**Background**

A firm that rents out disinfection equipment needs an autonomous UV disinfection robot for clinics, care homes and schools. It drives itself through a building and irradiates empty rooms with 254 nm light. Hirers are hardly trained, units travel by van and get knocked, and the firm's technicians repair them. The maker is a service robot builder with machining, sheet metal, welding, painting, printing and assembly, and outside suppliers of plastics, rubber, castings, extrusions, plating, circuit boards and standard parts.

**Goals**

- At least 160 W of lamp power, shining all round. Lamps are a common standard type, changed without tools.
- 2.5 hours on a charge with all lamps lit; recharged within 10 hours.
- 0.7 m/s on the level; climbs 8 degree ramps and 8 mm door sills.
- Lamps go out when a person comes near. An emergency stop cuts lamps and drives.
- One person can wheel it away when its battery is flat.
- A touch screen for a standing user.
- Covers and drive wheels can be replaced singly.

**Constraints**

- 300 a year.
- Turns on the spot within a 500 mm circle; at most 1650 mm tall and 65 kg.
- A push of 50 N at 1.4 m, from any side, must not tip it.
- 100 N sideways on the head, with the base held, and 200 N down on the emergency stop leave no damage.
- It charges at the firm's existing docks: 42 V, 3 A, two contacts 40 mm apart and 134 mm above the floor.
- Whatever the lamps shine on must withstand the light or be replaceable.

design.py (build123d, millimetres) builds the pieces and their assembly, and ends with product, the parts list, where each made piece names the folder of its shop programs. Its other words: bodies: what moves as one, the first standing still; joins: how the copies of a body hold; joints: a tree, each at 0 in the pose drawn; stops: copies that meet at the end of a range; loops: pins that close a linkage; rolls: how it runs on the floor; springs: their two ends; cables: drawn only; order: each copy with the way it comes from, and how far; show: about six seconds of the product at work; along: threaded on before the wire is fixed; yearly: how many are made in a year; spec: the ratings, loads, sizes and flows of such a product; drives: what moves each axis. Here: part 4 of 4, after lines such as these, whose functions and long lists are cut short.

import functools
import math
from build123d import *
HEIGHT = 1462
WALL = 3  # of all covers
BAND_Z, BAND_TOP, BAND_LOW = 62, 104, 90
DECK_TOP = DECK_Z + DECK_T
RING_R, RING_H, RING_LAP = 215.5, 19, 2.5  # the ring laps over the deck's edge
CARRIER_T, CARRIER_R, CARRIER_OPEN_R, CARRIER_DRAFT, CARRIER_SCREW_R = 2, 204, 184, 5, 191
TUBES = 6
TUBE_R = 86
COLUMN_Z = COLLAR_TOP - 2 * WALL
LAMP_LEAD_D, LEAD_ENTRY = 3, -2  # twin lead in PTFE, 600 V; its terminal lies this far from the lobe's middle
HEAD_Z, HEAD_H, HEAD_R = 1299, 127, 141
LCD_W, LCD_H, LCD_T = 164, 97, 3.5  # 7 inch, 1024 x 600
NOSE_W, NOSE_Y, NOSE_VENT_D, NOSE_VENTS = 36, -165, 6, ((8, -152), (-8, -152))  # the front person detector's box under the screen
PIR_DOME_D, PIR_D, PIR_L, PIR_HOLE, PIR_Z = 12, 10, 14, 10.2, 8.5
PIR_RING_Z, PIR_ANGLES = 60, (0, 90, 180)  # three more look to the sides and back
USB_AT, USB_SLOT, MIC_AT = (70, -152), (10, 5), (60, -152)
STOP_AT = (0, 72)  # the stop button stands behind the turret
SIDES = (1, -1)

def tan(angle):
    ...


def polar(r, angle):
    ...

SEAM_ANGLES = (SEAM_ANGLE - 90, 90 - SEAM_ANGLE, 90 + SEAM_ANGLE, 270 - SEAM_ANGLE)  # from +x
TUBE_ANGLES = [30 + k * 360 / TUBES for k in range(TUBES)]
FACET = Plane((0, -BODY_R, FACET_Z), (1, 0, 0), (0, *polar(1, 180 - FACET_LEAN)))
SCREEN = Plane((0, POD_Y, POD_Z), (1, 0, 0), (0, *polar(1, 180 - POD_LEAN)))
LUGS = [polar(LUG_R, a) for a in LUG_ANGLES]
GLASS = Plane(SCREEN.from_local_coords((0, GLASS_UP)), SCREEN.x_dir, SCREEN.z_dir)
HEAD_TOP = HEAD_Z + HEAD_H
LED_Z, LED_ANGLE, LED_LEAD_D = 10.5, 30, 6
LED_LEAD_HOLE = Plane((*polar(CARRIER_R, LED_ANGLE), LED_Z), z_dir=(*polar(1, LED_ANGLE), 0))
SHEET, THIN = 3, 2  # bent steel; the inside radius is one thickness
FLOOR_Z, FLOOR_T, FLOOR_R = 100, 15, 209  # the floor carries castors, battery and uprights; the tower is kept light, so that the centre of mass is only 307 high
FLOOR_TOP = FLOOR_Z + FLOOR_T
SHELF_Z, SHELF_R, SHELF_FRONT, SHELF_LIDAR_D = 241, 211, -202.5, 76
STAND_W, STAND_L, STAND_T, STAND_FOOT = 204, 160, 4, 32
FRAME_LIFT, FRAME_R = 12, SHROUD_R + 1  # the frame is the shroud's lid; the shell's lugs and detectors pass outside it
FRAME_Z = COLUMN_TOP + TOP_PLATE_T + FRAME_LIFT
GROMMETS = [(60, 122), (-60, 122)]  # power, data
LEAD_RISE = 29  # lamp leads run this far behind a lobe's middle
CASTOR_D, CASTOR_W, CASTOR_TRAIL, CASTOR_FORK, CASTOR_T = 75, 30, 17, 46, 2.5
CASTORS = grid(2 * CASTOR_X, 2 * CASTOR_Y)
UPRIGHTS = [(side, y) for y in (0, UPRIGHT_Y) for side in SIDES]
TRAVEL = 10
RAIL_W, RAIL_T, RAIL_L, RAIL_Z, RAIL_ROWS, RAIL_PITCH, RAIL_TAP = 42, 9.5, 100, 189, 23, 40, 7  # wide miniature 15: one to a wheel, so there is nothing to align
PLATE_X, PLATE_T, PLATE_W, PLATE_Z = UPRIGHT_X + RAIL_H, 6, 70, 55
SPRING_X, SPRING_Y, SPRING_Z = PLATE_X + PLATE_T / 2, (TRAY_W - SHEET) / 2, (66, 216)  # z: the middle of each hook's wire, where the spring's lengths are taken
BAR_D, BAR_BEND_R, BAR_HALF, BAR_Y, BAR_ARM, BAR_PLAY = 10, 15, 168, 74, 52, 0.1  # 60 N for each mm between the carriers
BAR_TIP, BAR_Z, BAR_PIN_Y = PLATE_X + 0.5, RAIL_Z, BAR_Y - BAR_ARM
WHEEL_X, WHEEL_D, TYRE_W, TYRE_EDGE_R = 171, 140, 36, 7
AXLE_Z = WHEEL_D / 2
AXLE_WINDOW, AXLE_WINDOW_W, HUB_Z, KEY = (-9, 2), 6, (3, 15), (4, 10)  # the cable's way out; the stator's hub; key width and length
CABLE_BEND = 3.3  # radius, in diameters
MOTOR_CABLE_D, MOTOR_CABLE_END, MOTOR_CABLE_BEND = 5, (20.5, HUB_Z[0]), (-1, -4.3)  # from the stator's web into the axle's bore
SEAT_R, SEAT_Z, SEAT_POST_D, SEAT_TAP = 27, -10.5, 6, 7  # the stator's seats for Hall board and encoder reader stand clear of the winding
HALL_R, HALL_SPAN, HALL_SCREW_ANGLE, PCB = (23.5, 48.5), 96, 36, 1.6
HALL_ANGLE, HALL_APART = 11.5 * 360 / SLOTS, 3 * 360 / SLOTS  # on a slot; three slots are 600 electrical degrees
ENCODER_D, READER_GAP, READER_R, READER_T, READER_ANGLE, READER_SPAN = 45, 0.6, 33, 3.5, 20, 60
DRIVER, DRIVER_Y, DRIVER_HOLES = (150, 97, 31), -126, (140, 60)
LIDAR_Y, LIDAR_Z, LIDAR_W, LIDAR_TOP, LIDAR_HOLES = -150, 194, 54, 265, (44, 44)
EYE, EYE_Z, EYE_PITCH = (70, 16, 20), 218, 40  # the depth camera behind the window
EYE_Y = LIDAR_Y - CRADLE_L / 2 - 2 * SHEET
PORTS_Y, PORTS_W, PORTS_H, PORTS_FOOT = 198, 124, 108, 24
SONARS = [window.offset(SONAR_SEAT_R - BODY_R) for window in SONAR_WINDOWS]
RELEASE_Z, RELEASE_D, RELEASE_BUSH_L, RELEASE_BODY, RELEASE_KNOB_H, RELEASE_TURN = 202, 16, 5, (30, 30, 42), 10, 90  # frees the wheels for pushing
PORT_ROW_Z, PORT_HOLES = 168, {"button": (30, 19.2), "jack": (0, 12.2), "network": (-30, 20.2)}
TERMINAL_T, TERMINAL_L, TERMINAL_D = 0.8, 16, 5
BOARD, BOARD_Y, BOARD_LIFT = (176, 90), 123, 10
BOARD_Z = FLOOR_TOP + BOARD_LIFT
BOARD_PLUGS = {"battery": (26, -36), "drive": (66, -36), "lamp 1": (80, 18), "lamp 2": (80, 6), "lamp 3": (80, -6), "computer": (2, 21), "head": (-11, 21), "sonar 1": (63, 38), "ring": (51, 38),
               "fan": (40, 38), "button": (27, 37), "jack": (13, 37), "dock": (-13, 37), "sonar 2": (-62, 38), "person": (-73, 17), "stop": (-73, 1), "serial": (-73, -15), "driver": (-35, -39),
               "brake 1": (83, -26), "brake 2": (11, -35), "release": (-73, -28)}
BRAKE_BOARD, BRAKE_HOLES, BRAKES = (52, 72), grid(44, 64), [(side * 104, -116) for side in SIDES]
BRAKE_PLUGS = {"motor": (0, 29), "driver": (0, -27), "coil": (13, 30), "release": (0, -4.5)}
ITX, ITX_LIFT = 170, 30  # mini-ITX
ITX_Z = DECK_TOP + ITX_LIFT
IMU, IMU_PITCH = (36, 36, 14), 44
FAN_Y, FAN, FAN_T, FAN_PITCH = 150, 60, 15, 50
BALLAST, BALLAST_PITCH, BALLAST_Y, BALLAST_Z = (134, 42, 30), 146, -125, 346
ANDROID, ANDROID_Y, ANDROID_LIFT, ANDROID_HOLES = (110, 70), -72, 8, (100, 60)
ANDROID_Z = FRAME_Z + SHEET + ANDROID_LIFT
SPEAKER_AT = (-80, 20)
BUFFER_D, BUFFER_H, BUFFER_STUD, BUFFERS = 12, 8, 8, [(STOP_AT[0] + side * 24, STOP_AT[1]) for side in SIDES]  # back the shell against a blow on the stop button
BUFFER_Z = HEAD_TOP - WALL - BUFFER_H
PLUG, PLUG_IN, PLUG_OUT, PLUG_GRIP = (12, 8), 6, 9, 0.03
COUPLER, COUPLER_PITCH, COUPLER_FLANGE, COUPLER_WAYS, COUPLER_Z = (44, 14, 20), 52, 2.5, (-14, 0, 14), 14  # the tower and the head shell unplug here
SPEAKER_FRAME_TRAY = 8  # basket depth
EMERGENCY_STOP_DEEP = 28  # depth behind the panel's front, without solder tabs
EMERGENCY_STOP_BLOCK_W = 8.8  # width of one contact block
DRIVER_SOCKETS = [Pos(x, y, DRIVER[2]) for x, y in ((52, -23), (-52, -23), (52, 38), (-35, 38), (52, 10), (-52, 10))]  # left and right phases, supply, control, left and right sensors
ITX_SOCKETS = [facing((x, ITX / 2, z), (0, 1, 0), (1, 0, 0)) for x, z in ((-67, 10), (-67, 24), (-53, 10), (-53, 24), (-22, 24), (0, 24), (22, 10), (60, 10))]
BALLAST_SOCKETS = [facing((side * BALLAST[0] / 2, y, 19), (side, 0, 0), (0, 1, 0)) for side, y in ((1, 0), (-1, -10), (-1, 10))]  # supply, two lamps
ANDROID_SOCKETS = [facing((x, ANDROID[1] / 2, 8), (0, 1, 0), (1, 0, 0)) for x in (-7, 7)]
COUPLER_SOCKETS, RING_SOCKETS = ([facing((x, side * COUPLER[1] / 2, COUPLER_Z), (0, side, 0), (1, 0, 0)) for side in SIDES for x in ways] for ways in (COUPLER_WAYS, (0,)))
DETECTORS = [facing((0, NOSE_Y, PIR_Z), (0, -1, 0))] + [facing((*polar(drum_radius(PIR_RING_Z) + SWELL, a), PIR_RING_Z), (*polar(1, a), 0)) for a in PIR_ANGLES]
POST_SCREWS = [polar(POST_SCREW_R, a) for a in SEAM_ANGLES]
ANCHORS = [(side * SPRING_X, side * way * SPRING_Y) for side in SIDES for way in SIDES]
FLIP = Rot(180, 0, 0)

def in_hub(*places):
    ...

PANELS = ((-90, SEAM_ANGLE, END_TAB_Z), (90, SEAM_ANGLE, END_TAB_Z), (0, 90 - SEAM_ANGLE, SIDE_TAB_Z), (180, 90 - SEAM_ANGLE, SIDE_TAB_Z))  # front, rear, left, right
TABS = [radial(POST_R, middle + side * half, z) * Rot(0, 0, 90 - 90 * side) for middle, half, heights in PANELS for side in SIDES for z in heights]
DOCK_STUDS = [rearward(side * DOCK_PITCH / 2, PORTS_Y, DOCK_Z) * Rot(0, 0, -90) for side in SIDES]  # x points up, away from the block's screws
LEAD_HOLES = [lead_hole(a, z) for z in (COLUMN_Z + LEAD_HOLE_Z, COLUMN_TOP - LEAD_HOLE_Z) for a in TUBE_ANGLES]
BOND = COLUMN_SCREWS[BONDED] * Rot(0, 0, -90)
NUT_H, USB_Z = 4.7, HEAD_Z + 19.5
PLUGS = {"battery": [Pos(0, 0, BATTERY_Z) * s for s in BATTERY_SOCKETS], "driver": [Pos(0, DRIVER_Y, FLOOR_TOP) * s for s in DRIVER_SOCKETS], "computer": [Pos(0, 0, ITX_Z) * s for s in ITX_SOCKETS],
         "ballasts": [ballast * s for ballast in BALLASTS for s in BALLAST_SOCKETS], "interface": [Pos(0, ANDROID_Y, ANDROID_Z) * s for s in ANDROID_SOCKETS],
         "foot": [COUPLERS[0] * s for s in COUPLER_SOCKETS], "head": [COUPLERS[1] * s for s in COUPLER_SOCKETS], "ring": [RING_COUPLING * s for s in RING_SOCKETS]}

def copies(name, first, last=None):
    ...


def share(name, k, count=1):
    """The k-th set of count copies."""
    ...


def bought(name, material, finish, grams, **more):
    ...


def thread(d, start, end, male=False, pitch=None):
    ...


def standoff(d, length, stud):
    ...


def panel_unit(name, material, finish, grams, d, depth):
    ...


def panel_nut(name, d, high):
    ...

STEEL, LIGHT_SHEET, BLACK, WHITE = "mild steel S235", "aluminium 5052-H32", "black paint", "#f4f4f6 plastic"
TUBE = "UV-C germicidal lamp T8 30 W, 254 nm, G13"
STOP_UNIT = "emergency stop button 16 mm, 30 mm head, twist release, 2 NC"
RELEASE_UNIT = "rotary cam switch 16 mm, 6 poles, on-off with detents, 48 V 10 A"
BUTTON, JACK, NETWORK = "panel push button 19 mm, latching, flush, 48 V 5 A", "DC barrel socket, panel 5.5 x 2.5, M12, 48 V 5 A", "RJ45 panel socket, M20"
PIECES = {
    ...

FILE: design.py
    "UV lamp": bought(TUBE, "glass", "#7fe6ff glass", 125), "Tube cap": bought(TUBE, "aluminium", "aluminium", 6), "Lamp holder": bought("G13 twist lamp holder, sprung 1.5 mm, UV-stable, 250 V 2 A", "PBT", WHITE, 10),
    "LED strip": bought("self-adhesive LED strip, ice blue, 1.3 m, 12 V 6 W", "polyimide flexible circuit", "#9cecff plastic", 25),
    "Emergency stop body": panel_unit(STOP_UNIT, "pa6", "yellow plastic", 5, 16, 9.5), "Emergency stop head": bought(STOP_UNIT, "pa6", "red plastic", 6),
    "Emergency stop nut": bought(STOP_UNIT, "pa6", "grey plastic", 1.5, threads=[thread(16, (0, 0, -5.9), (0, 0, -2))]), "Emergency stop contacts": bought(STOP_UNIT, "pa6", "grey plastic", 5),
    "Power button": panel_unit(BUTTON, "stainless steel", "stainless steel", 22, 19, 12), "Button nut": panel_nut(BUTTON, 19, 3),
    "Release switch": bought(RELEASE_UNIT, "pa6", "grey plastic", 60, threads=[thread(RELEASE_D, (0, 0, -THIN), (0, 0, RELEASE_BUSH_L), True)]),
    "Release knob": bought(RELEASE_UNIT, "pa6", "yellow plastic", 2), "Release nut": panel_nut(RELEASE_UNIT, RELEASE_D, 3),
    "Charge socket": panel_unit(JACK, "brass", "nickel", 8, 12, 10), "Socket nut": panel_nut(JACK, 12, 2.5),
    "Network socket": panel_unit(NETWORK, "pa6", "black plastic", 14, 20, 12), "Network nut": panel_nut(NETWORK, 20, 3),
    "Plug": bought("keyed cable plug with crimp contacts", "pa66", "#e8e4d8 plastic", 2), "Coupler": bought("three-way cable coupler, each way coded differently, 48 V 3 A", "pa66", "black plastic", 14),
    "Ring coupler": bought("one-way cable coupler with keyed sockets, 48 V 3 A", "pa66", "black plastic", 5),
    "Ring terminal": bought("ring terminal M5, 1.5 mm2, with insulated barrel", "copper", "tin", 1), "Bonding terminal": bought("ring terminal M6, 1.5 mm2, with insulated barrel", "copper", "tin", 1.2),
    "Buffer": bought("rubber buffer 12 x 8 with an M4 x 8 stud", "rubber", "black rubber", 2.5, threads=[thread(4, (0, 0, 0), (0, 0, -BUFFER_STUD), True)]),
    "Circlip": bought("circlip DIN 471 17 x 1", "spring steel", "blackened steel", 0.8, flexible=True), "Cable tie": bought("cable tie 100 x 2.5", "pa66", "black plastic", 0.3, flexible=True),
    "Cable seal": bought("neutral-cure silicone sealant", "silicone", "black rubber", 0.3),
    "Flute grommet": bought("silicone rubber grommet for a 10 mm hole, 10 x 3, 2 mm panel", "silicone", "dark grey rubber", 0.6), "Deck grommet": bought("rubber grommet for a 30 mm hole, 30 x 24, 4 mm panel", "rubber", "black rubber", 3),
    "Lead grommet": bought("rubber grommet for a 10 mm hole, 10 x 7, 6 mm panel", "rubber", "black rubber", 0.6),
    "Thin grommet": bought("rubber grommet for a 30 mm hole, 30 x 24, 3 mm panel", "rubber", "black rubber", 3), "Thick grommet": bought("rubber grommet for a 30 mm hole, 30 x 24, 6 mm panel", "rubber", "black rubber", 3),
    "Band standoff": standoff(4, FLOOR_Z - BAND_Z - WALL, 8), "Board standoff": standoff(3, BOARD_LIFT, 6), "Computer standoff": standoff(3, ITX_LIFT, 6),
    "Frame standoff": standoff(4, FRAME_LIFT, 6), "Buffer standoff": standoff(4, round(BUFFER_Z - FRAME_Z - SHEET), 0), "Head standoff": standoff(4, FRAME_Z - HEAD_Z - WALL, 0), "Interface standoff": standoff(3, ANDROID_LIFT, 6),
    **{name: {"bought": size} for name, size in {
        "Clinch nut": "CLINCH M5", "Seam post screw": "ISO7380 M3x20", "Contact nut": "ISO4032 M5", "Upright screw": "ISO10642 M5x25", "Tray screw": "ISO4762 M5x12", "Rail screw": "ISO4762 M4x8",
        "Carriage screw": "ISO4762 M4x10", "Stop screw": "ISO4762 M5x30", "Saddle screw": "ISO4762 M4x25", "Stator screw": "ISO7380 M3x6", "Block screw": "ISO4762 M6x20", "Cap screw": "ISO4762 M5x25", "Cover screw": "ISO7380 M3x10",
        "Castor screw": "ISO7380 M6x12", "Floor screw": "ISO7380 M4x10", "Board screw": "ISO7380 M3x6", "Dock screw": "ISO7380 M4x12", "Sensor screw": "ISO7380 M3x6", "Cradle screw": "ISO7380 M3x8", "Deck screw": "ISO4762 M5x12",
        "Fan screw": "ISO7380 M4x20", "Ballast screw": "ISO7380 M4x6", "Stand screw": "ISO4762 M6x12", "Column screw": "ISO4762 M6x25", "Top screw": "ISO7380 M6x16", "Holder screw": "ISO7380 M3x10",
        "Tab screw": "ISO10642 M3x8", "Carrier screw": "ISO7380 M4x6", "Frame screw": "ISO7380 M4x10", "Turret screw": "ISO7380 M3x10", "Head screw": "ISO7380 M4x8", "Head insert": "INSERT M4x6", "Stand nut": "CLINCH M6"}.items()},
    **{name: {"bought": size, "finish": "blackened steel"} for name, size in {"Shelf screw": "ISO10642 M3x6", "Band screw": "ISO7380 M4x10", "Collar screw": "ISO10642 M3x10"}.items()},
}

NAMES = ("left", "right")
CORNERS = ("rear left", "front left", "rear right", "front right")
PANEL_COPIES = ("Front panel-1", "Rear panel-1", "Side panel-1", "Side panel-2")
PLUG_HOSTS = ["Battery-1"] + ["Motor driver-1"] * len(DRIVER_SOCKETS) + ["Computer-1"] * len(ITX_SOCKETS) + [b for b in copies("Ballast", 1, 3) for _ in BALLAST_SOCKETS] + ["Interface board-1"] * len(ANDROID_SOCKETS)
PLUG_HOSTS += [c for c in copies("Coupler", 1, 2) for _ in COUPLER_SOCKETS] + ["Ring coupler-1"] * len(RING_SOCKETS)
SEAM_OF_TAB = [min(range(4), key=lambda k: math.dist(POST_SCREWS[k], tuple(place.position)[:2])) for place in TABS]


def one_each(k, *names):
    return [f"{name}-{k + 1}" for name in names]


BODIES = {"chassis": ["Floor plate-1"], "fan": ["Fan rotor-1"], "stop button": ["Emergency stop head-1"], "release": ["Release knob-1"], "roll bar": ["Roll bar-1", *copies("Bar bush", 1, 2)]}
JOINS = [[f"Clinch nut-{n + 1}", f"Upright-{n % 8 // 2 + 1 if n < 16 else n - 15}", "press"] for n in range(18)]
JOINS += [[nut, "Deck-1", "press"] for nut in copies("Stand nut", 1, 4)] + [[f"Head insert-{k}", f"Shell lug-{k}", "press"] for k in range(1, 5)]
JOINS += [[f"Tube cap-{2 * k + end + 1}", f"Lamp holder-{k + TUBES * end + 1}", "snap"] for k in range(TUBES) for end in (0, 1)]  # a quarter turn, held by the contact springs
JOINS += [[f"Plug-{n + 1}", host, "press"] for n, host in enumerate(PLUG_HOSTS)]
JOINS += [[f"Skirt tab-{n + 1}", host, "glue"] for n in range(len(TABS)) for host in (PANEL_COPIES[n // 4], f"Seam strip-{SEAM_OF_TAB[n] + 1}")]  # tabs are solvent-bonded; the strips sit on tape and peel off to reach the screws
JOINS += [[a, b, "glue"] for a, b in (("Sensor window-1", "Front panel-1"), ("Battery pad-1", "Battery tray-1"), ("LED strip-1", "Ring carrier-1"), ("Light ring-1", "Ring carrier-1"), ("Screen glass-1", "Head shell-1"),
                                      ("Ceiling camera-1", "Turret-1"), ("Camera window-1", "Turret-1"), ("USB socket-1", "Head chin-1"), ("Person detector-1", "Head chin-1"),
                                      *[(copy, "Head shell-1") for copy in ["Head chin-1"] + copies("Shell lug", 1, 4) + copies("Person detector", 2, 4)])]
JOINS += [[sonar_copy, "Port bracket-1", "snap"] for sonar_copy in copies("Sonar", 1, 2)] + [[bush, "Roll bar-1", "press"] for bush in copies("Bar bush", 1, 2)]
BAR_SWING = round(math.degrees(math.asin(TRAVEL / BAR_ARM)), 2)
JOINTS = [{"name": "fan", "type": "hinge", "on": "chassis", "moves": "fan", "at": [0, FAN_Y, DECK_TOP], "axis": [0, 0, 1]},
          {"name": "stop button", "type": "slide", "on": "chassis", "moves": "stop button", "at": [*STOP_AT, HEAD_TOP], "axis": [0, 0, -1], "range": [0, 4]},
          {"name": "release", "type": "hinge", "on": "chassis", "moves": "release", "at": [0, PORTS_Y, RELEASE_Z], "axis": [0, 1, 0], "range": [0, RELEASE_TURN], "holds_by": ["Release switch-1", "Release knob-1"]},
          {"name": "roll bar", "type": "hinge", "on": "chassis", "moves": "roll bar", "at": [0, BAR_Y, BAR_Z], "axis": [-1, 0, 0], "range": [-BAR_SWING, BAR_SWING]}]
STOPS, SPRINGS, LOOPS = [], [], []
for k, (name, side) in enumerate(zip(NAMES, SIDES)):
    BODIES[f"{name} carrier"] = (one_each(k, "Motor plate", "Axle block", "Axle cap", "Axle", "Key", "Circlip", "Cable seal", "Cable tie", "Stator core", "Stator winding", "Hall board", "Encoder reader", "Drum bearing inner", "Cover bearing inner", "Wave washer", "Carriage")
                                 + share("Carriage screw", k, 4) + share("Block screw", k, 2) + share("Cap screw", k, 4) + share("Hall sensor", k, 3) + share("Stator screw", k, 4))
    BODIES[f"{name} wheel"] = one_each(k, "Drum", "Motor cover", "Tyre", "Magnet ring", "Encoder ring", "Drum bearing outer", "Cover bearing outer") + share("Cover screw", k, 6)
    JOINS += [[*one_each(k, a, b), how] for a, b, how in (("Stator core", "Axle", "press"), ("Drum bearing outer", "Drum", "press"), ("Cover bearing outer", "Motor cover", "press"), ("Magnet ring", "Drum", "glue"),
                                                         ("Tyre", "Drum", "glue"), ("Encoder ring", "Motor cover", "glue"), ("Axle", "Axle cap", "clamp"), ("Cable seal", "Axle", "glue"), ("Cable tie", "Motor plate", "tie"), ("Stop bush", "Travel stop", "glue"))]
    JOINS += [[copy, f"Hall board-{k + 1}", "solder"] for copy in share("Hall sensor", k, 3)]
    JOINTS += [{"name": f"{name} suspension", "type": "slide", "on": "chassis", "moves": f"{name} carrier", "at": [side * PLATE_X, 0, RAIL_Z], "axis": [0, 0, 1], "range": [-TRAVEL, TRAVEL]},
               {"name": f"{name} wheel", "type": "hinge", "on": f"{name} carrier", "moves": f"{name} wheel", "at": [side * WHEEL_X, 0, AXLE_Z], "axis": [1, 0, 0]}]
    # The stop ends the droop, which a wheel takes only where the floor dips, and the rise over a sill.
    STOPS += [{"joint": f"{name} suspension", "at": at, "between": one_each(k, "Motor plate", "Stop bush")} for at in (-TRAVEL, TRAVEL)]
    LOOPS += [{"between": [f"{name} carrier", "roll bar"], "type": "slot", "at": [side * SPRING_X, BAR_PIN_Y, BAR_Z], "axis": [1, 0, 0], "along": [0, 1, 0]}]
    SPRINGS += [{"copy": copy, "from": ["chassis", [*at, SPRING_Z[0]]], "to": [f"{name} carrier", [*at, SPRING_Z[1]]]} for copy, at in zip(share("Spring", k, 2), ANCHORS[2 * k:])]
for k, (name, (x, y)) in enumerate(zip(CORNERS, CASTORS)):
    BODIES[f"{name} fork"], BODIES[f"{name} castor"] = one_each(k, "Castor fork"), one_each(k, "Castor wheel")
    JOINTS += [{"name": f"{name} swivel", "type": "hinge", "on": "chassis", "moves": f"{name} fork", "at": [x, y, FLOOR_Z], "axis": [0, 0, 1]},
               {"name": f"{name} castor", "type": "hinge", "on": f"{name} fork", "moves": f"{name} castor", "at": [x, y - CASTOR_TRAIL, CASTOR_D / 2], "axis": [1, 0, 0]}]

TOP, BELOW, FRONT, BACK = (0, 0, 1), (0, 0, -1), (0, -1, 0), (0, 1, 0)


def put(names, way=None, travel=40, **more):
    return {"put": [names] if isinstance(names, str) else names, **({"from": list(way), "travel": travel} if way else {}), **more}


def group(name, steps, way, travel):
    return [{"group": name, "steps": steps}, put(f"@{name}", way, travel)]


def normal(place):
    return tuple(round(v, 6) + 0 for v in Plane(place).z_dir)


def upright_steps(k):
    """An upright with its nuts pressed in."""
    inward = -50 * UPRIGHTS[k][0]
    return [put(f"Upright-{k + 1}"), put(share("Clinch nut", k, 2), path=[[0, 0, 3], [inward, 0, 0]]), put(share("Clinch nut", 4 + k, 2), path=[[0, 0, -3], [inward, 0, 0]])]


def suspension_steps(k, side):
    out, inward = (side, 0, 0), (-side, 0, 0)
    steps = upright_steps(k) + [put(f"Clinch nut-{17 + k}", inward), put(one_each(k, "Rail", "Carriage"), out), put(share("Rail screw", k, 6), inward)]
    steps += [put(f"Motor plate-{k + 1}", out), put(share("Carriage screw", k, 4), out), put(f"Travel stop-{k + 1}", out), put(f"Stop screw-{k + 1}", out, 50), put(f"Stop bush-{k + 1}", out)]
    return group(f"{NAMES[k]} suspension", steps, TOP, 200)


def roll_bar_steps():
    """The bar is screwed to the rear uprights on the bench, and slides with them into the motor plates' forks."""
    steps = [put("Roll bar-1"), *[put(f"Bar bush-{k + 1}", (-side, 0, 0), 30) for k, side in enumerate(SIDES)], put(copies("Bar saddle", 3, 4), BACK, 20), put(copies("Bar saddle", 1, 2), FRONT, 20)]
    steps += [*group("rear left upright", upright_steps(2), BACK, 20), *group("rear right upright", upright_steps(3), BACK, 20), put(copies("Saddle screw", 1, 4), FRONT, 40)]
    return group("roll bar", steps, BACK, 200)


def motor_steps(k, side):
    out, inward = (side, 0, 0), (-side, 0, 0)
    own = functools.partial(one_each, k)
    steps = [put(own("Drum")), put(own("Drum bearing inner", "Drum bearing outer"), inward, 60), put(own("Magnet ring"), inward, 50), put(own("Tyre"), inward, 50)]
    steps += group(f"{NAMES[k]} stator", [put(own("Axle")), put(own("Key"), TOP), put(own("Stator core", "Stator winding"), out, 50), put(own("Circlip"), out, 30),
                                          *group(f"{NAMES[k]} Hall board", [put(own("Hall board")), put(share("Hall sensor", k, 3), out)], inward, 70), put(own("Encoder reader"), inward, 70), put(share("Stator screw", k, 4), inward, 70),
                                          put(own("Cable seal"), in_place="poured"), put(own("Wave washer"), inward, 70)], inward, 70)
    steps += group(f"{NAMES[k]} motor cover", [put(own("Motor cover")), put(own("Cover bearing inner", "Cover bearing outer"), out), put(own("Encoder ring"), out)], inward, 70)
    steps += [put(share("Cover screw", k, 6), inward, 60)]
    return ([put(own("Axle block"), BELOW, 60), put(share("Block screw", k, 2), out, 100)] + group(f"{NAMES[k]} hub motor", steps, out, 120)
            + [put(own("Axle cap"), BELOW, 80), put(share("Cap screw", k, 4), BELOW, 80), put(own("Cable tie"), in_place="tied")])


def plug_steps(*hosts):
    places = [p for group_places in PLUGS.values() for p in group_places]
    return [put(f"Plug-{n + 1}", normal(places[n]), 12) for n, host in enumerate(PLUG_HOSTS) if host in hosts]


def panel_steps(k):
    middle = PANELS[k][0]
    inward = (*polar(-1, middle), 0)
    steps = [put(PANEL_COPIES[k]), put(share("Skirt tab", k, 4), inward, 120)]
    steps += [put("Sensor window-1", tuple(FACET.z_dir))] if k == 0 else []
    return group(PANEL_COPIES[k].lower(), steps, (*polar(1, middle), 0), 150)


# Screws in metal are set with medium threadlocker, but for those of covers, shelf and boards.
# Service: the dome slides up the column once the tubes and the collar's screws are out; each skirt panel comes off by itself and carries no lead, and a hub motor comes off with its axle cap. The head shell lifts 150 on its leads, which unplug on the frame.
# The battery is changed in a workshop, with the robot standing: the tower unplugs and lifts off, deck and shelf come off, and the pack lifts out.
# The lamp leads are threaded through the flutes' grommets while both ends of the column are open, and pushed into the holders' terminals once the plates are on.
# The springs hang from the motor plates until the tray is on; then their lower hooks are pulled into its ears. The light ring is plugged in on the deck once it is down.
ORDER = [put("Floor plate-1"), *suspension_steps(0, 1), *suspension_steps(1, -1), *roll_bar_steps(), put(copies("Upright screw", 1, 8), BELOW, 70), put(copies("Spring", 1, 4), BELOW, 170),
         put(copies("Seam post", 1, 4), TOP, 170), put(copies("Seam post screw", 1, 8), BELOW, 70), put(copies("Band standoff", 1, 4), BELOW, 70), *motor_steps(0, 1), *motor_steps(1, -1),
         put("Battery tray-1", BELOW, 110), put(copies("Tray screw", 1, 8), BELOW, 110),
         *[put(one_each(k, "Castor plate", "Castor fork", "Castor wheel"), BELOW, 110) for k in range(4)], put(copies("Castor screw", 1, 16), BELOW, 110),
         put("Battery pad-1", TOP, 240), put("Battery-1", TOP, 240), put(copies("Battery clamp", 1, 2), TOP, 180), put(copies("Tray screw", 9, 12), TOP, 180),
         put("Motor driver-1", TOP, 180), put(copies("Floor screw", 1, 4), TOP, 180), put(copies("Board standoff", 1, 14), TOP, 180),
         put("Power board-1", path=[[0, 0, 10], [0, 5, 0], [0, 0, 170]]), put(copies("Brake board", 1, 2), TOP, 180), put(copies("Board screw", 1, 14), TOP, 180),
         *group("rear ports", [put("Port bracket-1"), put("Dock block-1", BACK), put(copies("Dock screw", 1, 2), FRONT), put(copies("Charge contact", 1, 2), BACK), put(copies("Contact nut", 1, 2), FRONT),
                               put(copies("Ring terminal", 1, 2), FRONT), put(copies("Contact nut", 3, 4), FRONT), put(["Power button-1", "Charge socket-1", "Network socket-1"], BACK, 60),
                               put(["Button nut-1", "Socket nut-1", "Network nut-1"], FRONT), put(["Release switch-1", "Release knob-1"], FRONT), put("Release nut-1", BACK),
                               *[put(f"Sonar-{n + 1}", tuple(p.z_dir)) for n, p in enumerate(SONARS)]], BACK, 90),
         put(copies("Floor screw", 5, 6), TOP, 180), *plug_steps("Battery-1", "Motor driver-1"),
         *group("lidar shelf", [put("Lidar cradle-1"), put("Depth camera-1", FRONT), put(copies("Cradle screw", 5, 6), BACK, 80), put(["Lidar-1", "Lidar window-1"], TOP, 60), put(copies("Cradle screw", 1, 4), BELOW),
                                put("Shelf-1", TOP), put(copies("Shelf screw", 5, 8), TOP), put(copies("Thin grommet", 1, 2), TOP)], TOP, 100),
         put(copies("Shelf screw", 1, 4), TOP),
         *group("deck", [put("Deck-1"), put(copies("Stand nut", 1, 4), BELOW), put(copies("Deck grommet", 1, 2), TOP)], TOP, 40), put(copies("Deck screw", 1, 8), TOP), put("Coupler-1", TOP), put(copies("Sensor screw", 7, 8), TOP),
         put("Ring coupler-1", TOP), put(copies("Sensor screw", 11, 12), TOP), plug_steps("Ring coupler-1")[0],
         put("Attitude sensor-1", TOP), put(copies("Sensor screw", 1, 2), TOP), put(copies("Computer standoff", 1, 4), TOP), put(["Computer-1", "Computer heat sink-1"], TOP), put(copies("Board screw", 15, 18), TOP),
         put(["Fan frame-1", "Fan rotor-1"], TOP, 70), put(copies("Fan screw", 1, 4), TOP, 70), put("Ballast-3", TOP, 70), put(copies("Ballast screw", 5, 6), TOP, 70), *plug_steps("Computer-1", "Ballast-3"),
         *group("lamp tower", [put("Column-1"), *[put([f"Flute grommet-{k + end + 1}" for end in (0, TUBES)], tuple(-LEAD_HOLES[k].z_dir), 12) for k in range(TUBES)],
                               *group("foot plate", [put("Foot plate-1"), put(["Thick grommet-1", *copies("Lead grommet", 1, TUBES)], TOP), put(copies("Lamp holder", 1, 6), TOP), put(copies("Holder screw", 1, 6), TOP)], BELOW, 40),
                               put("Column stand-1", BELOW), put("Bonding terminal-1", BELOW), put(copies("Column screw", 1, 6), BELOW, 180),
                               *group("top plate", [put("Top plate-1"), put("Thick grommet-2", TOP), put(copies("Lamp holder", 7, 12), BELOW), put(copies("Holder screw", 7, 12), BELOW)], TOP, 40),
                               put(copies("Top screw", 1, 6), TOP)], TOP, 100),
         put(copies("Stand screw", 1, 4), TOP, 170), *[step for k, side in enumerate(SIDES) for step in (put(f"Ballast-{k + 1}", (side, 0, 0), 130), put(share("Ballast screw", k, 2), (side, 0, 0), 130))],
         *plug_steps("Ballast-1", "Ballast-2", "Coupler-1"),
         put("Band-1", BELOW, 120), put(copies("Band screw", 1, 4), BELOW, 80), *[step for k in range(4) for step in panel_steps(k)],
         *[step for k, a in enumerate(SEAM_ANGLES) for step in (put([f"Tab screw-{n + 1}" for n, seam in enumerate(SEAM_OF_TAB) if seam == k], (*polar(1, a), 0)), put(f"Seam strip-{k + 1}", (*polar(1, a), 0)))],
         *group("light ring", [put("Ring carrier-1"), put("LED strip-1", BELOW), put("Light ring-1", BELOW)], TOP, 1120), put(copies("Carrier screw", 1, 4), TOP, 160), plug_steps("Ring coupler-1")[1],
         put("Dome-1", TOP, 1100), put("Collar-1", TOP, 1000), put(copies("Collar screw", 1, 6), TOP),
         *[put([f"UV lamp-{k + 1}", *share("Tube cap", k, 2)], (*polar(1, a), 0), 150, turn={"at": [*polar(TUBE_R, a), COLUMN_Z], "axis": [0, 0, 1], "angle": 90}) for k, a in enumerate(TUBE_ANGLES)],
         put(copies("Frame standoff", 1, 4), TOP),
         *group("head frame", [put("Head frame-1"), put("Thin grommet-3", TOP), put("Coupler-2", TOP), put(copies("Sensor screw", 9, 10), TOP),
                               put(copies("Buffer standoff", 1, 2), TOP), put(copies("Frame screw", 13, 14), BELOW), put(copies("Buffer", 1, 2), TOP), put(copies("Head standoff", 1, 4), BELOW), put(copies("Frame screw", 1, 4), TOP),
                               put([f"Speaker {part}-1" for part in ("frame", "magnet", "cone", "terminals")], BELOW, 100), put(copies("Sensor screw", 3, 6), BELOW, 100),
                               put("Lamp shroud-1", BELOW, 80), put("Head underside-1", BELOW, 50), put(copies("Frame screw", 5, 8), BELOW)], TOP, 100),
         put(copies("Frame screw", 9, 12), TOP), put(copies("Interface standoff", 1, 4), TOP), put("Interface board-1", TOP), put(copies("Board screw", 19, 22), TOP), *plug_steps("Interface board-1", "Coupler-2"),
         *group("head shell", [put("Head shell-1"), put("Head chin-1", BELOW), put(copies("Shell lug", 1, 4), BELOW), put(copies("Head insert", 1, 4), BELOW),
                               *[put(f"Person detector-{k + 1}", normal(p)) for k, p in enumerate(DETECTORS)], put("USB socket-1", BELOW),
                               put(["Screen glass-1", "Screen panel-1"], tuple(SCREEN.z_dir)),
                               *group("turret", [put("Turret-1"), put("Ceiling camera-1", BELOW), put("Camera window-1", TOP)], TOP, 40), put(copies("Turret screw", 1, 3), BELOW, 140),
                               put(["Emergency stop body-1", "Emergency stop head-1"], TOP, 60), put("Emergency stop nut-1", BELOW, 140), put("Emergency stop contacts-1", BELOW, 140)], TOP, 130),
         *[put(f"Head screw-{k + 1}", path=[[0, 0, -20], [x, y, 0]]) for k, (x, y) in enumerate(LUGS)]]


# ---------------------------------------------------------------- Cables

def cable(d, colour, *corners, bodies=None):
    """Runs straight between the corners and rounds each with a radius of over three diameters. bodies: what carries each corner, if not the chassis."""
    corners, bodies = [Vector(c) for c in corners], bodies or ["chassis"] * len(corners)
    ways = [(b - a).normalized() for a, b in zip(corners, corners[1:])]
    through = [(bodies[0], corners[0], ways[0])]
    for body, corner, before, after in zip(bodies[1:], corners[1:], ways, ways[1:]):
        reach = CABLE_BEND * d * tan(before.get_angle(after) / 2)
        through += [(body, corner - before * reach, before), (body, corner + after * reach, after)]
    through.append((bodies[-1], corners[-1], ways[-1]))
    return {"d": d, "finish": f"{colour} rubber", "through": [[body, [round(v, 2) for v in at], [round(v, 4) for v in way]] for body, at, way in through]}


def wires(d, aside, *corners):
    """Plus and minus, side by side."""
    return [cable(d, colour, *[Vector(c) + Vector(aside) * side for c in corners]) for colour, side in zip(("red", "black"), SIDES)]


def plugged(unit, k, reach):
    """The back of a unit's plug, and a corner straight behind it."""
    return [tuple((PLUGS[unit][k] * Pos(0, 0, PLUG_OUT + z)).position) for z in (0, reach)]


def on_board(name, z):
    """A socket of the power board, and a corner above it."""
    x, y = BOARD_PLUGS[name]
    return [(x, y + BOARD_Y, BOARD_Z + PCB), (x, y + BOARD_Y, z)]


def on_brake(k, name, z):
    """A socket of a brake board, and a corner above it."""
    x, y = BRAKES[k][0] + BRAKE_PLUGS[name][0], BRAKES[k][1] + BRAKE_PLUGS[name][1]
    return [(x, y, BOARD_Z + PCB), (x, y, z)]


def lane(k, dx, dy, low, high):
    """Straight up through the grommets of shelf and deck."""
    return [(GROMMETS[k][0] + dx, GROMMETS[k][1] + dy, z) for z in (low, high)]


def motor_cable(k, side):
    at = lambda x, y, z: (side * x, y, z)
    x, y = PLATE_X + PLATE_T / 2, -(PLATE_W + MOTOR_CABLE_D) / 2 - 0.1  # up the motor plate's front edge, under the tie
    carried = [*[at(WHEEL_X + z, 0, AXLE_Z + r) for r, z in (MOTOR_CABLE_END, MOTOR_CABLE_BEND)], at(93, 0, AXLE_Z), at(93, y, AXLE_Z), at(x, y, AXLE_Z), at(x, y, 150)]
    loop = [at(110, -43, 186), *reversed(on_brake(k, "motor", 186))]
    return cable(MOTOR_CABLE_D, "black", *carried, *loop, bodies=[f"{NAMES[k]} carrier"] * len(carried) + ["chassis"] * len(loop))


def brake_leads(k, side):
    """The phases go on to the driver, the sensors' cores leave the motor cable at its plug, the coils hang on the power board, and the short runs through the release switch."""
    return [cable(4, "black", *on_brake(k, "driver", 175), *reversed(plugged("driver", k, 175 - OVER_DRIVER))),
            cable(3, "grey", *[Vector(c) - Vector(4 * side, 0, 0) for c in on_brake(k, "motor", 170)], *reversed(plugged("driver", 4 + k, 170 - OVER_DRIVER))),
            *wires(1.2, (0.7, 0, 0), *on_board(f"brake {k + 1}", OVER_BATTERY + 4), (side * 80, -70, OVER_BATTERY + 4), *reversed(on_brake(k, "coil", 205))),
            cable(4, "orange", *on_brake(k, "release", 212), (side * 23, -66, OVER_BATTERY), (side * 23, 108, OVER_BATTERY), (side * 8, 134, RELEASE_Z), (side * 8, RELEASE_BACK, RELEASE_Z))]


def tower_lead(d, colour, name, way, low, z, x, y, *end):
    """From a socket of the power board to the coupler on the deck; from there at the height z to the column, and up it at x, y."""
    inner, outer = plugged("foot", len(COUPLER_WAYS) + way, 10), plugged("foot", way, 18)
    return [cable(d, colour, *on_board(name, low - 28), *lane(1, *polar(8, 240 - 60 * way), low, DECK_TOP + COUPLER_Z), *reversed(inner)),
            cable(d, colour, *outer, (outer[0][0], outer[1][1] - 4, z), (-70, outer[1][1] - 4, z), (x, y, z), (x, y, end[0][2]), *end)]


def detector_link(k):
    """Along the shell's wall, from one person detector to the next."""
    run = [(*polar(131, PIR_ANGLES[k] + a), HEAD_Z + PIR_RING_Z) for a in (PIR_LEAD_ANGLE, 15, 30, 45, 60, 75, 90 - PIR_LEAD_ANGLE)]
    return cable(2.5, "grey", *run)


def lamp_leads(k):
    """From a ballast under the stand's top, up inside a lobe of the column, and out to both holders of a tube."""
    socket, y, z = ((1, -98, 392), (2, -98, 400), (5, -98, 392), (4, -98, 400), (8, -70, 384), (7, -70, 376))[k]
    start = plugged("ballasts", socket, 18)
    leads = []
    for rise, hole in ((LEAD_RISE - 1.6, LEAD_HOLES[k]), (LEAD_RISE + 1.6, LEAD_HOLES[k + TUBES])):
        foot = hole.offset(rise).origin
        over = [(start[1][0] * 0.55, y, z)] if socket < 6 else [(start[1][0], start[1][1], z - 25), (start[1][0] * 0.7, y, z)]
        leads.append(cable(LAMP_LEAD_D, "white", *start, *over, (foot.X, foot.Y, z), foot, hole.offset(LEAD_ENTRY).origin))
    return leads


OVER_BATTERY, OVER_FRAME, OVER_DRIVER, PIR_LEAD_ANGLE = SHELF_Z - 8, FRAME_Z + SHEET + COUPLER_Z, FLOOR_TOP + DRIVER[2] + PLUG_OUT, 2.2
RELEASE_BACK = PORTS_Y - THIN - RELEASE_BODY[2]
LED_LEAD = Plane(Pos(0, 0, DECK_TOP) * LED_LEAD_HOLE.location)
CABLES = [
    cable(6, "red", *plugged("battery", 0, 33), *reversed(on_board("battery", 156))),
    cable(6, "red", *on_board("drive", OVER_BATTERY), *reversed(plugged("driver", 2, OVER_BATTERY - OVER_DRIVER))),
    cable(4, "grey", *on_board("driver", OVER_BATTERY), *reversed(plugged("driver", 3, OVER_BATTERY - OVER_DRIVER))),
    *[lead for k, side in enumerate(SIDES) for lead in (motor_cable(k, side), *brake_leads(k, side))],
    *wires(2, (-2, 0, 0), (PORT_HOLES["button"][0], PORTS_Y - 30, PORT_ROW_Z), (PORT_HOLES["button"][0], 152, PORT_ROW_Z), *reversed(on_board("button", 143))),
    *wires(2, (2, 0, 0), (0, PORTS_Y - 18, PORT_ROW_Z), (0, 166, PORT_ROW_Z), *reversed(on_board("jack", 146))),
    *[cable(2, colour, *[(stud * FLIP * Pos(TERMINAL_L + up, 0, NUT_H + TERMINAL_D / 2)).position for up in (0, 7)], (x, 172, 157), *[Vector(c) + Vector(2 * side, 0, 0) for c in reversed(on_board("dock", 157))])
      for colour, stud, side, x in zip(("red", "black"), DOCK_STUDS, SIDES, (8, -16))],
    *[cable(3, "grey", p.offset(-20).origin, p.offset(-36).origin, *reversed(on_board(f"sonar {k + 1}", 166))) for k, p in enumerate(SONARS)],
    cable(2.5, "yellow", (0, RELEASE_BACK, RELEASE_Z - 10), (0, 128, RELEASE_Z - 10), (-40, 95, 178), *reversed(on_board("release", 170))),
    cable(4, "black", *on_board("computer", 171), *lane(0, 0, -8, 212, ITX_Z + 10), plugged("computer", 7, 0)[0]),
    cable(4, "red", *on_board("lamp 1", 176), *lane(0, 7, 4, 212, BALLAST_Z), (STAND_W / 2 + 19, 126, BALLAST_Z), plugged("ballasts", 0, 0)[0]),
    cable(4, "red", *on_board("lamp 2", 176), *lane(0, -7, 4, 212, BALLAST_Z), (-STAND_W / 2 - 19, 126, BALLAST_Z), plugged("ballasts", 3, 0)[0]),

    cable(4, "red", *on_board("lamp 3", 176), *lane(0, 7, -4, 212, 354), (67, -90, 354), (100, BALLAST_Y, 330), *reversed(plugged("ballasts", 6, 24))),
    *wires(1.2, (-0.5, 0.5, 0.3), *on_board("fan", 176), *lane(0, -3, 9, 212, DECK_TOP + 11), (42, FAN_Y, DECK_TOP + 11), (FAN / 2, FAN_Y, DECK_TOP + 11)),
    *wires(1.2, (-0.5, 0.5, 0.3), *on_board("ring", 176), *lane(0, 3, 9, 212, DECK_TOP + COUPLER_Z), *reversed(plugged("ring", 0, 10))),
    *wires(1.2, (0.3, 0.65, 0), *plugged("ring", 1, 18), (136, 96, DECK_TOP + COUPLER_Z), LED_LEAD.offset(-22).origin, LED_LEAD.offset(LED_Z * tan(CARRIER_DRAFT)).origin),
    *tower_lead(4, "black", "head", 1, 184, 366, 7, -5, plugged("interface", 1, 0)[0]),
    cable(4, "grey", *on_board("serial", 144), *lane(1, 0, 0, 162, ITX_Z + 10), plugged("computer", 0, 0)[0]),
    cable(4, "black", (-12, LIDAR_Y + LIDAR_W / 2, 212), (-12, -100, 212), (-12, -68, OVER_BATTERY), (-12, 58, OVER_BATTERY), (-30, 98, 200), *lane(1, 8, 0, 200, ITX_Z + 24), plugged("computer", 3, 0)[0]),
    cable(4, "black", (-EYE[0] / 2, EYE_Y - 8, EYE_Z), (-53, EYE_Y - 8, EYE_Z), (-53, -100, EYE_Z), (-53, -68, OVER_BATTERY), (-53, 58, OVER_BATTERY), (-53, 88, 212), *lane(1, 4, -7, 212, ITX_Z + 10), plugged("computer", 2, 0)[0]),
    cable(4, "blue", (PORT_HOLES["network"][0], PORTS_Y - 28, PORT_ROW_Z), (PORT_HOLES["network"][0], 148, PORT_ROW_Z), *lane(1, 4, 7, 198, ITX_Z + 24), plugged("computer", 1, 0)[0]),
    *tower_lead(3, "yellow", "stop", 0, 200, 358, -5, 7, *reversed(plugged("head", 2, 18))),
    *tower_lead(2.5, "grey", "person", 2, 200, 372, 7, 2, plugged("head", 0, 0)[0]),
    cable(2, "green", *[(BOND * Pos(TERMINAL_L + out, 0, TERMINAL_D / 2)).position for out in (0, 12)], (-80, 112, 384), (-130, 114, 368), *[Vector(c) + Vector(0, 3.2, 0) for c in reversed(plugged("foot", 1, 9))]),
    cable(4, "blue", *plugged("computer", 4, 18), (-22, 112, 358), (-7, -5, 342), (-7, -5, ANDROID_Z + 8), plugged("interface", 0, 0)[0]),
    cable(3, "black", *plugged("computer", 5, 14), (0, 108, 351), (1, 8, 351), (1, 8, OVER_FRAME), *reversed(plugged("head", 1, 18))),
    cable(3, "black", *plugged("computer", 6, 14), (22, 108, DECK_TOP + 8), (0, 60, DECK_TOP + 8), (0, IMU[1] / 2, DECK_TOP + 8)),
    *[lead for k in range(TUBES) for lead in lamp_leads(k)],
    *wires(1.2, (0.8, 0, 0), (-42, ANDROID_Y + 15, ANDROID_Z + 6), (-42, ANDROID_Y + 15, ANDROID_Z + 22), (SPEAKER_AT[0], -15, FRAME_Z + SPEAKER_FRAME_TRAY + 1.5), (SPEAKER_AT[0], SPEAKER_AT[1] - 18, FRAME_Z + SPEAKER_FRAME_TRAY + 1.5)),
    cable(2.5, "black", (*USB_AT, USB_Z + 12), (*USB_AT, USB_Z + 26), (70, -124, FRAME_Z - 4), (70, -124, ANDROID_Z + 7), (38, ANDROID_Y - 15, ANDROID_Z + 22), (38, ANDROID_Y - 15, ANDROID_Z + 6)),
    # The shell's leads lie in loops, so that they are plugged in while it is held above the frame.
    cable(1, "brown", (0, ANDROID_Y - 33, ANDROID_Z + 3), (0, -113, ANDROID_Z + 3), *[(0, y, ANDROID_Z + z) for y, z in ((-113, 19), (-50, 19), (-50, 28), (-112, 28), (-136, -9))],
          (Pos(0, 0, HEAD_Z) * GLASS.location * Pos(0, 0, -LCD_T)).position),  # the screen's flat cable, 210 long
    cable(3, "black", *plugged("head", 4, 20), *[(x, y, OVER_FRAME + 22) for x, y in ((111, 15), (60, -32), (-28, -32), (-28, 0), (0, 0))], (0, 0, HEIGHT - WALL - 22)),
    *[cable(2, "yellow", *[Vector(c) + Vector(1.2, 1.2, 0) * side for c in (*plugged("head", 5, 15), *[(x, y, OVER_FRAME - 4) for x, y in ((92, 78), (45, 110), (-22, 110))])],
            *[(STOP_AT[0] + side * EMERGENCY_STOP_BLOCK_W / 2, STOP_AT[1], z) for z in (OVER_FRAME - 6, HEAD_TOP - EMERGENCY_STOP_DEEP)]) for side in SIDES],  # a twin lead to each contact
    cable(2.5, "grey", *plugged("head", 3, 15), (76, -70, OVER_FRAME), (104, -82, OVER_FRAME - 4), *[(*polar(131, a), HEAD_Z + PIR_RING_Z) for a in (-16, -PIR_LEAD_ANGLE)]),
    *[detector_link(k) for k in range(2)],
    cable(2.5, "grey", *[(*polar(131, a), HEAD_Z + PIR_RING_Z) for a in (180 + PIR_LEAD_ANGLE, 195, 210, 225)], (*polar(132, 240), HEAD_Z + 40), (*polar(131, 255), HEAD_Z + 20), (0, -130, HEAD_Z + PIR_Z), (0, NOSE_Y + PIR_L, HEAD_Z + PIR_Z)),
]
for k, name in enumerate(NAMES):  # inside each motor, from the cable's end on the stator's web to the Hall board and the encoder
    for angle, r in ((HALL_ANGLE, SEAT_R), (READER_ANGLE + 25, 23.3)):
        run = [(in_hub(Pos(*polar(radius, a), height))[k]).position for radius, a, height in ((MOTOR_CABLE_END[0], (270 + angle) / 4, HUB_Z[0]), (19, angle, -4), (r - 1.5, angle, -8), (r, angle, SEAT_Z))]
        CABLES.append(cable(1, "yellow", *run, bodies=[f"{name} carrier"] * len(run)))

product = {
    "name": "UV-C disinfection robot",
    "yearly": 300,
    "pieces": PIECES,
    "bodies": BODIES,
    "joins": JOINS,
    "joints": JOINTS,
    "stops": STOPS,
    "loops": LOOPS,
    "springs": SPRINGS,
    "drives": [{"joint": f"{name} wheel", "by": one_each(k, "Stator core", "Magnet ring"), "rated": 4, "peak": 10, "speed": 660, "brake": False} for k, name in enumerate(NAMES)],
    "rolls": {"along": [0, -1, 0], "wheels": [[f"{name} wheel", f"Tyre-{k + 1}"] for k, name in enumerate(NAMES)] + [[f"{name} castor", f"Castor wheel-{k + 1}"] for k, name in enumerate(CORNERS)]},
    # Battery, 37 V 20.8 Ah, 20 A fuse on the power board; charged at 42 V 3 A from the dock contacts or the socket, through a diode and a 5 A fuse.
    # Drive rail, 37 V, 8 A rated and 15 A for a second, through two 20 A direct-current relays in series: K1 charges the motor driver through a 56 ohm PTC, which K2 then bridges. The controller reads the rail, and so finds a welded contact.
    # One cable from each hub motor carries its phases to its brake board, and its Hall sensors and encoder to the driver. Each phase takes 4 A rated and 10 A at the peak.
    # Lamp rail, 37 V 5.4 A, likewise through K3 and K4: three ballasts, and from each a twin lead to both holders of two tubes. The column is bonded to the battery's minus.
    # 12 V 3.5 A, switched by the power button. Its converter limits at 7 A, so each branch has a fuse of its own: computer 3 A, interface board 1.5 A, fan and LED strip 1 A, and the stop circuit with all relay coils 0.5 A.
    # 5 V 0.5 A, limited by its converter: controller, two ultrasonic sensors and four person detectors. The detectors' closed contacts lie in series with a 22k resistor at the far end of their PTFE lead.
    # A person, a broken lead, a short to either supply core or a controller that has stopped clears a latch on the power board, and K3 and K4 drop. They stay out until the operator restarts the task.
    # The controller reads the loop as a second channel, and tries the latch before each start.
    # Sockets of different voltage or purpose take different plugs; those that are alike (lamps, sonars, brake coils, the two charge inlets, the two 12 V outlets) have the same pins.
    # The computer's USB ports feed and read lidar, depth camera, ceiling camera and attitude sensor; Ethernet links it to the interface board and the rear socket, a serial lead to the power board.
    # The interface board drives screen and speaker and has the micro USB socket. The power board commands the motor driver.
    # The emergency stop's two closed contacts feed the coils of K1, K2 and the brake boards, and of K3 and K4: it cuts drives and lamps, and the computers stay on.
    # Whenever K2 is out (stop, switched off, flat battery), the brake boards short both motors, two phases at once and the third 0.3 s later: 85 N at most, which keeps the rear castors down and stops the robot from 0.8 m/s in 0.3 m.
    # The release switch at the rear opens both shorts without any power, and the robot is wheeled away with about 11 N; a fifth pole keeps K1 and K2 out meanwhile.
    # Like the hub motors of its kind it has no holding brake: it is parked on the level, and creeps down 8 degrees at 0.3 m/s.
    # Air: the fan draws from the lidar slot through the deck, over computer and ballasts, and out of the deck's front vents and up the column.
    "cables": CABLES,
    "order": ORDER,
    "show": [{"move": {f"{name} swivel": 180 for name in CORNERS}, "seconds": 0.8}, {"light": True, "seconds": 0.7}, {"move": {"roll": 700}, "seconds": 2},
             {"move": {"left suspension": TRAVEL}, "seconds": 0.4}, {"move": {"left suspension": 0}, "seconds": 0.4},
             {"move": {f"{name} swivel": 0 for name in CORNERS}, "seconds": 0.7}, {"move": {"roll": 0}, "seconds": 2}],
    "spec": {"size": [2 * RING_R, None, HEIGHT], "grams": 57000, "volts": 37, "watts": 280, "run_hours": 2.5,
             "loads": [{"on": "Emergency stop body-1", "newtons": 200, "way": [0, 0, -1]}, {"on": "Head frame-1", "newtons": 100, "way": [1, 0, 0]}, {"joint": "left wheel", "newton_metres": 10}]},
}
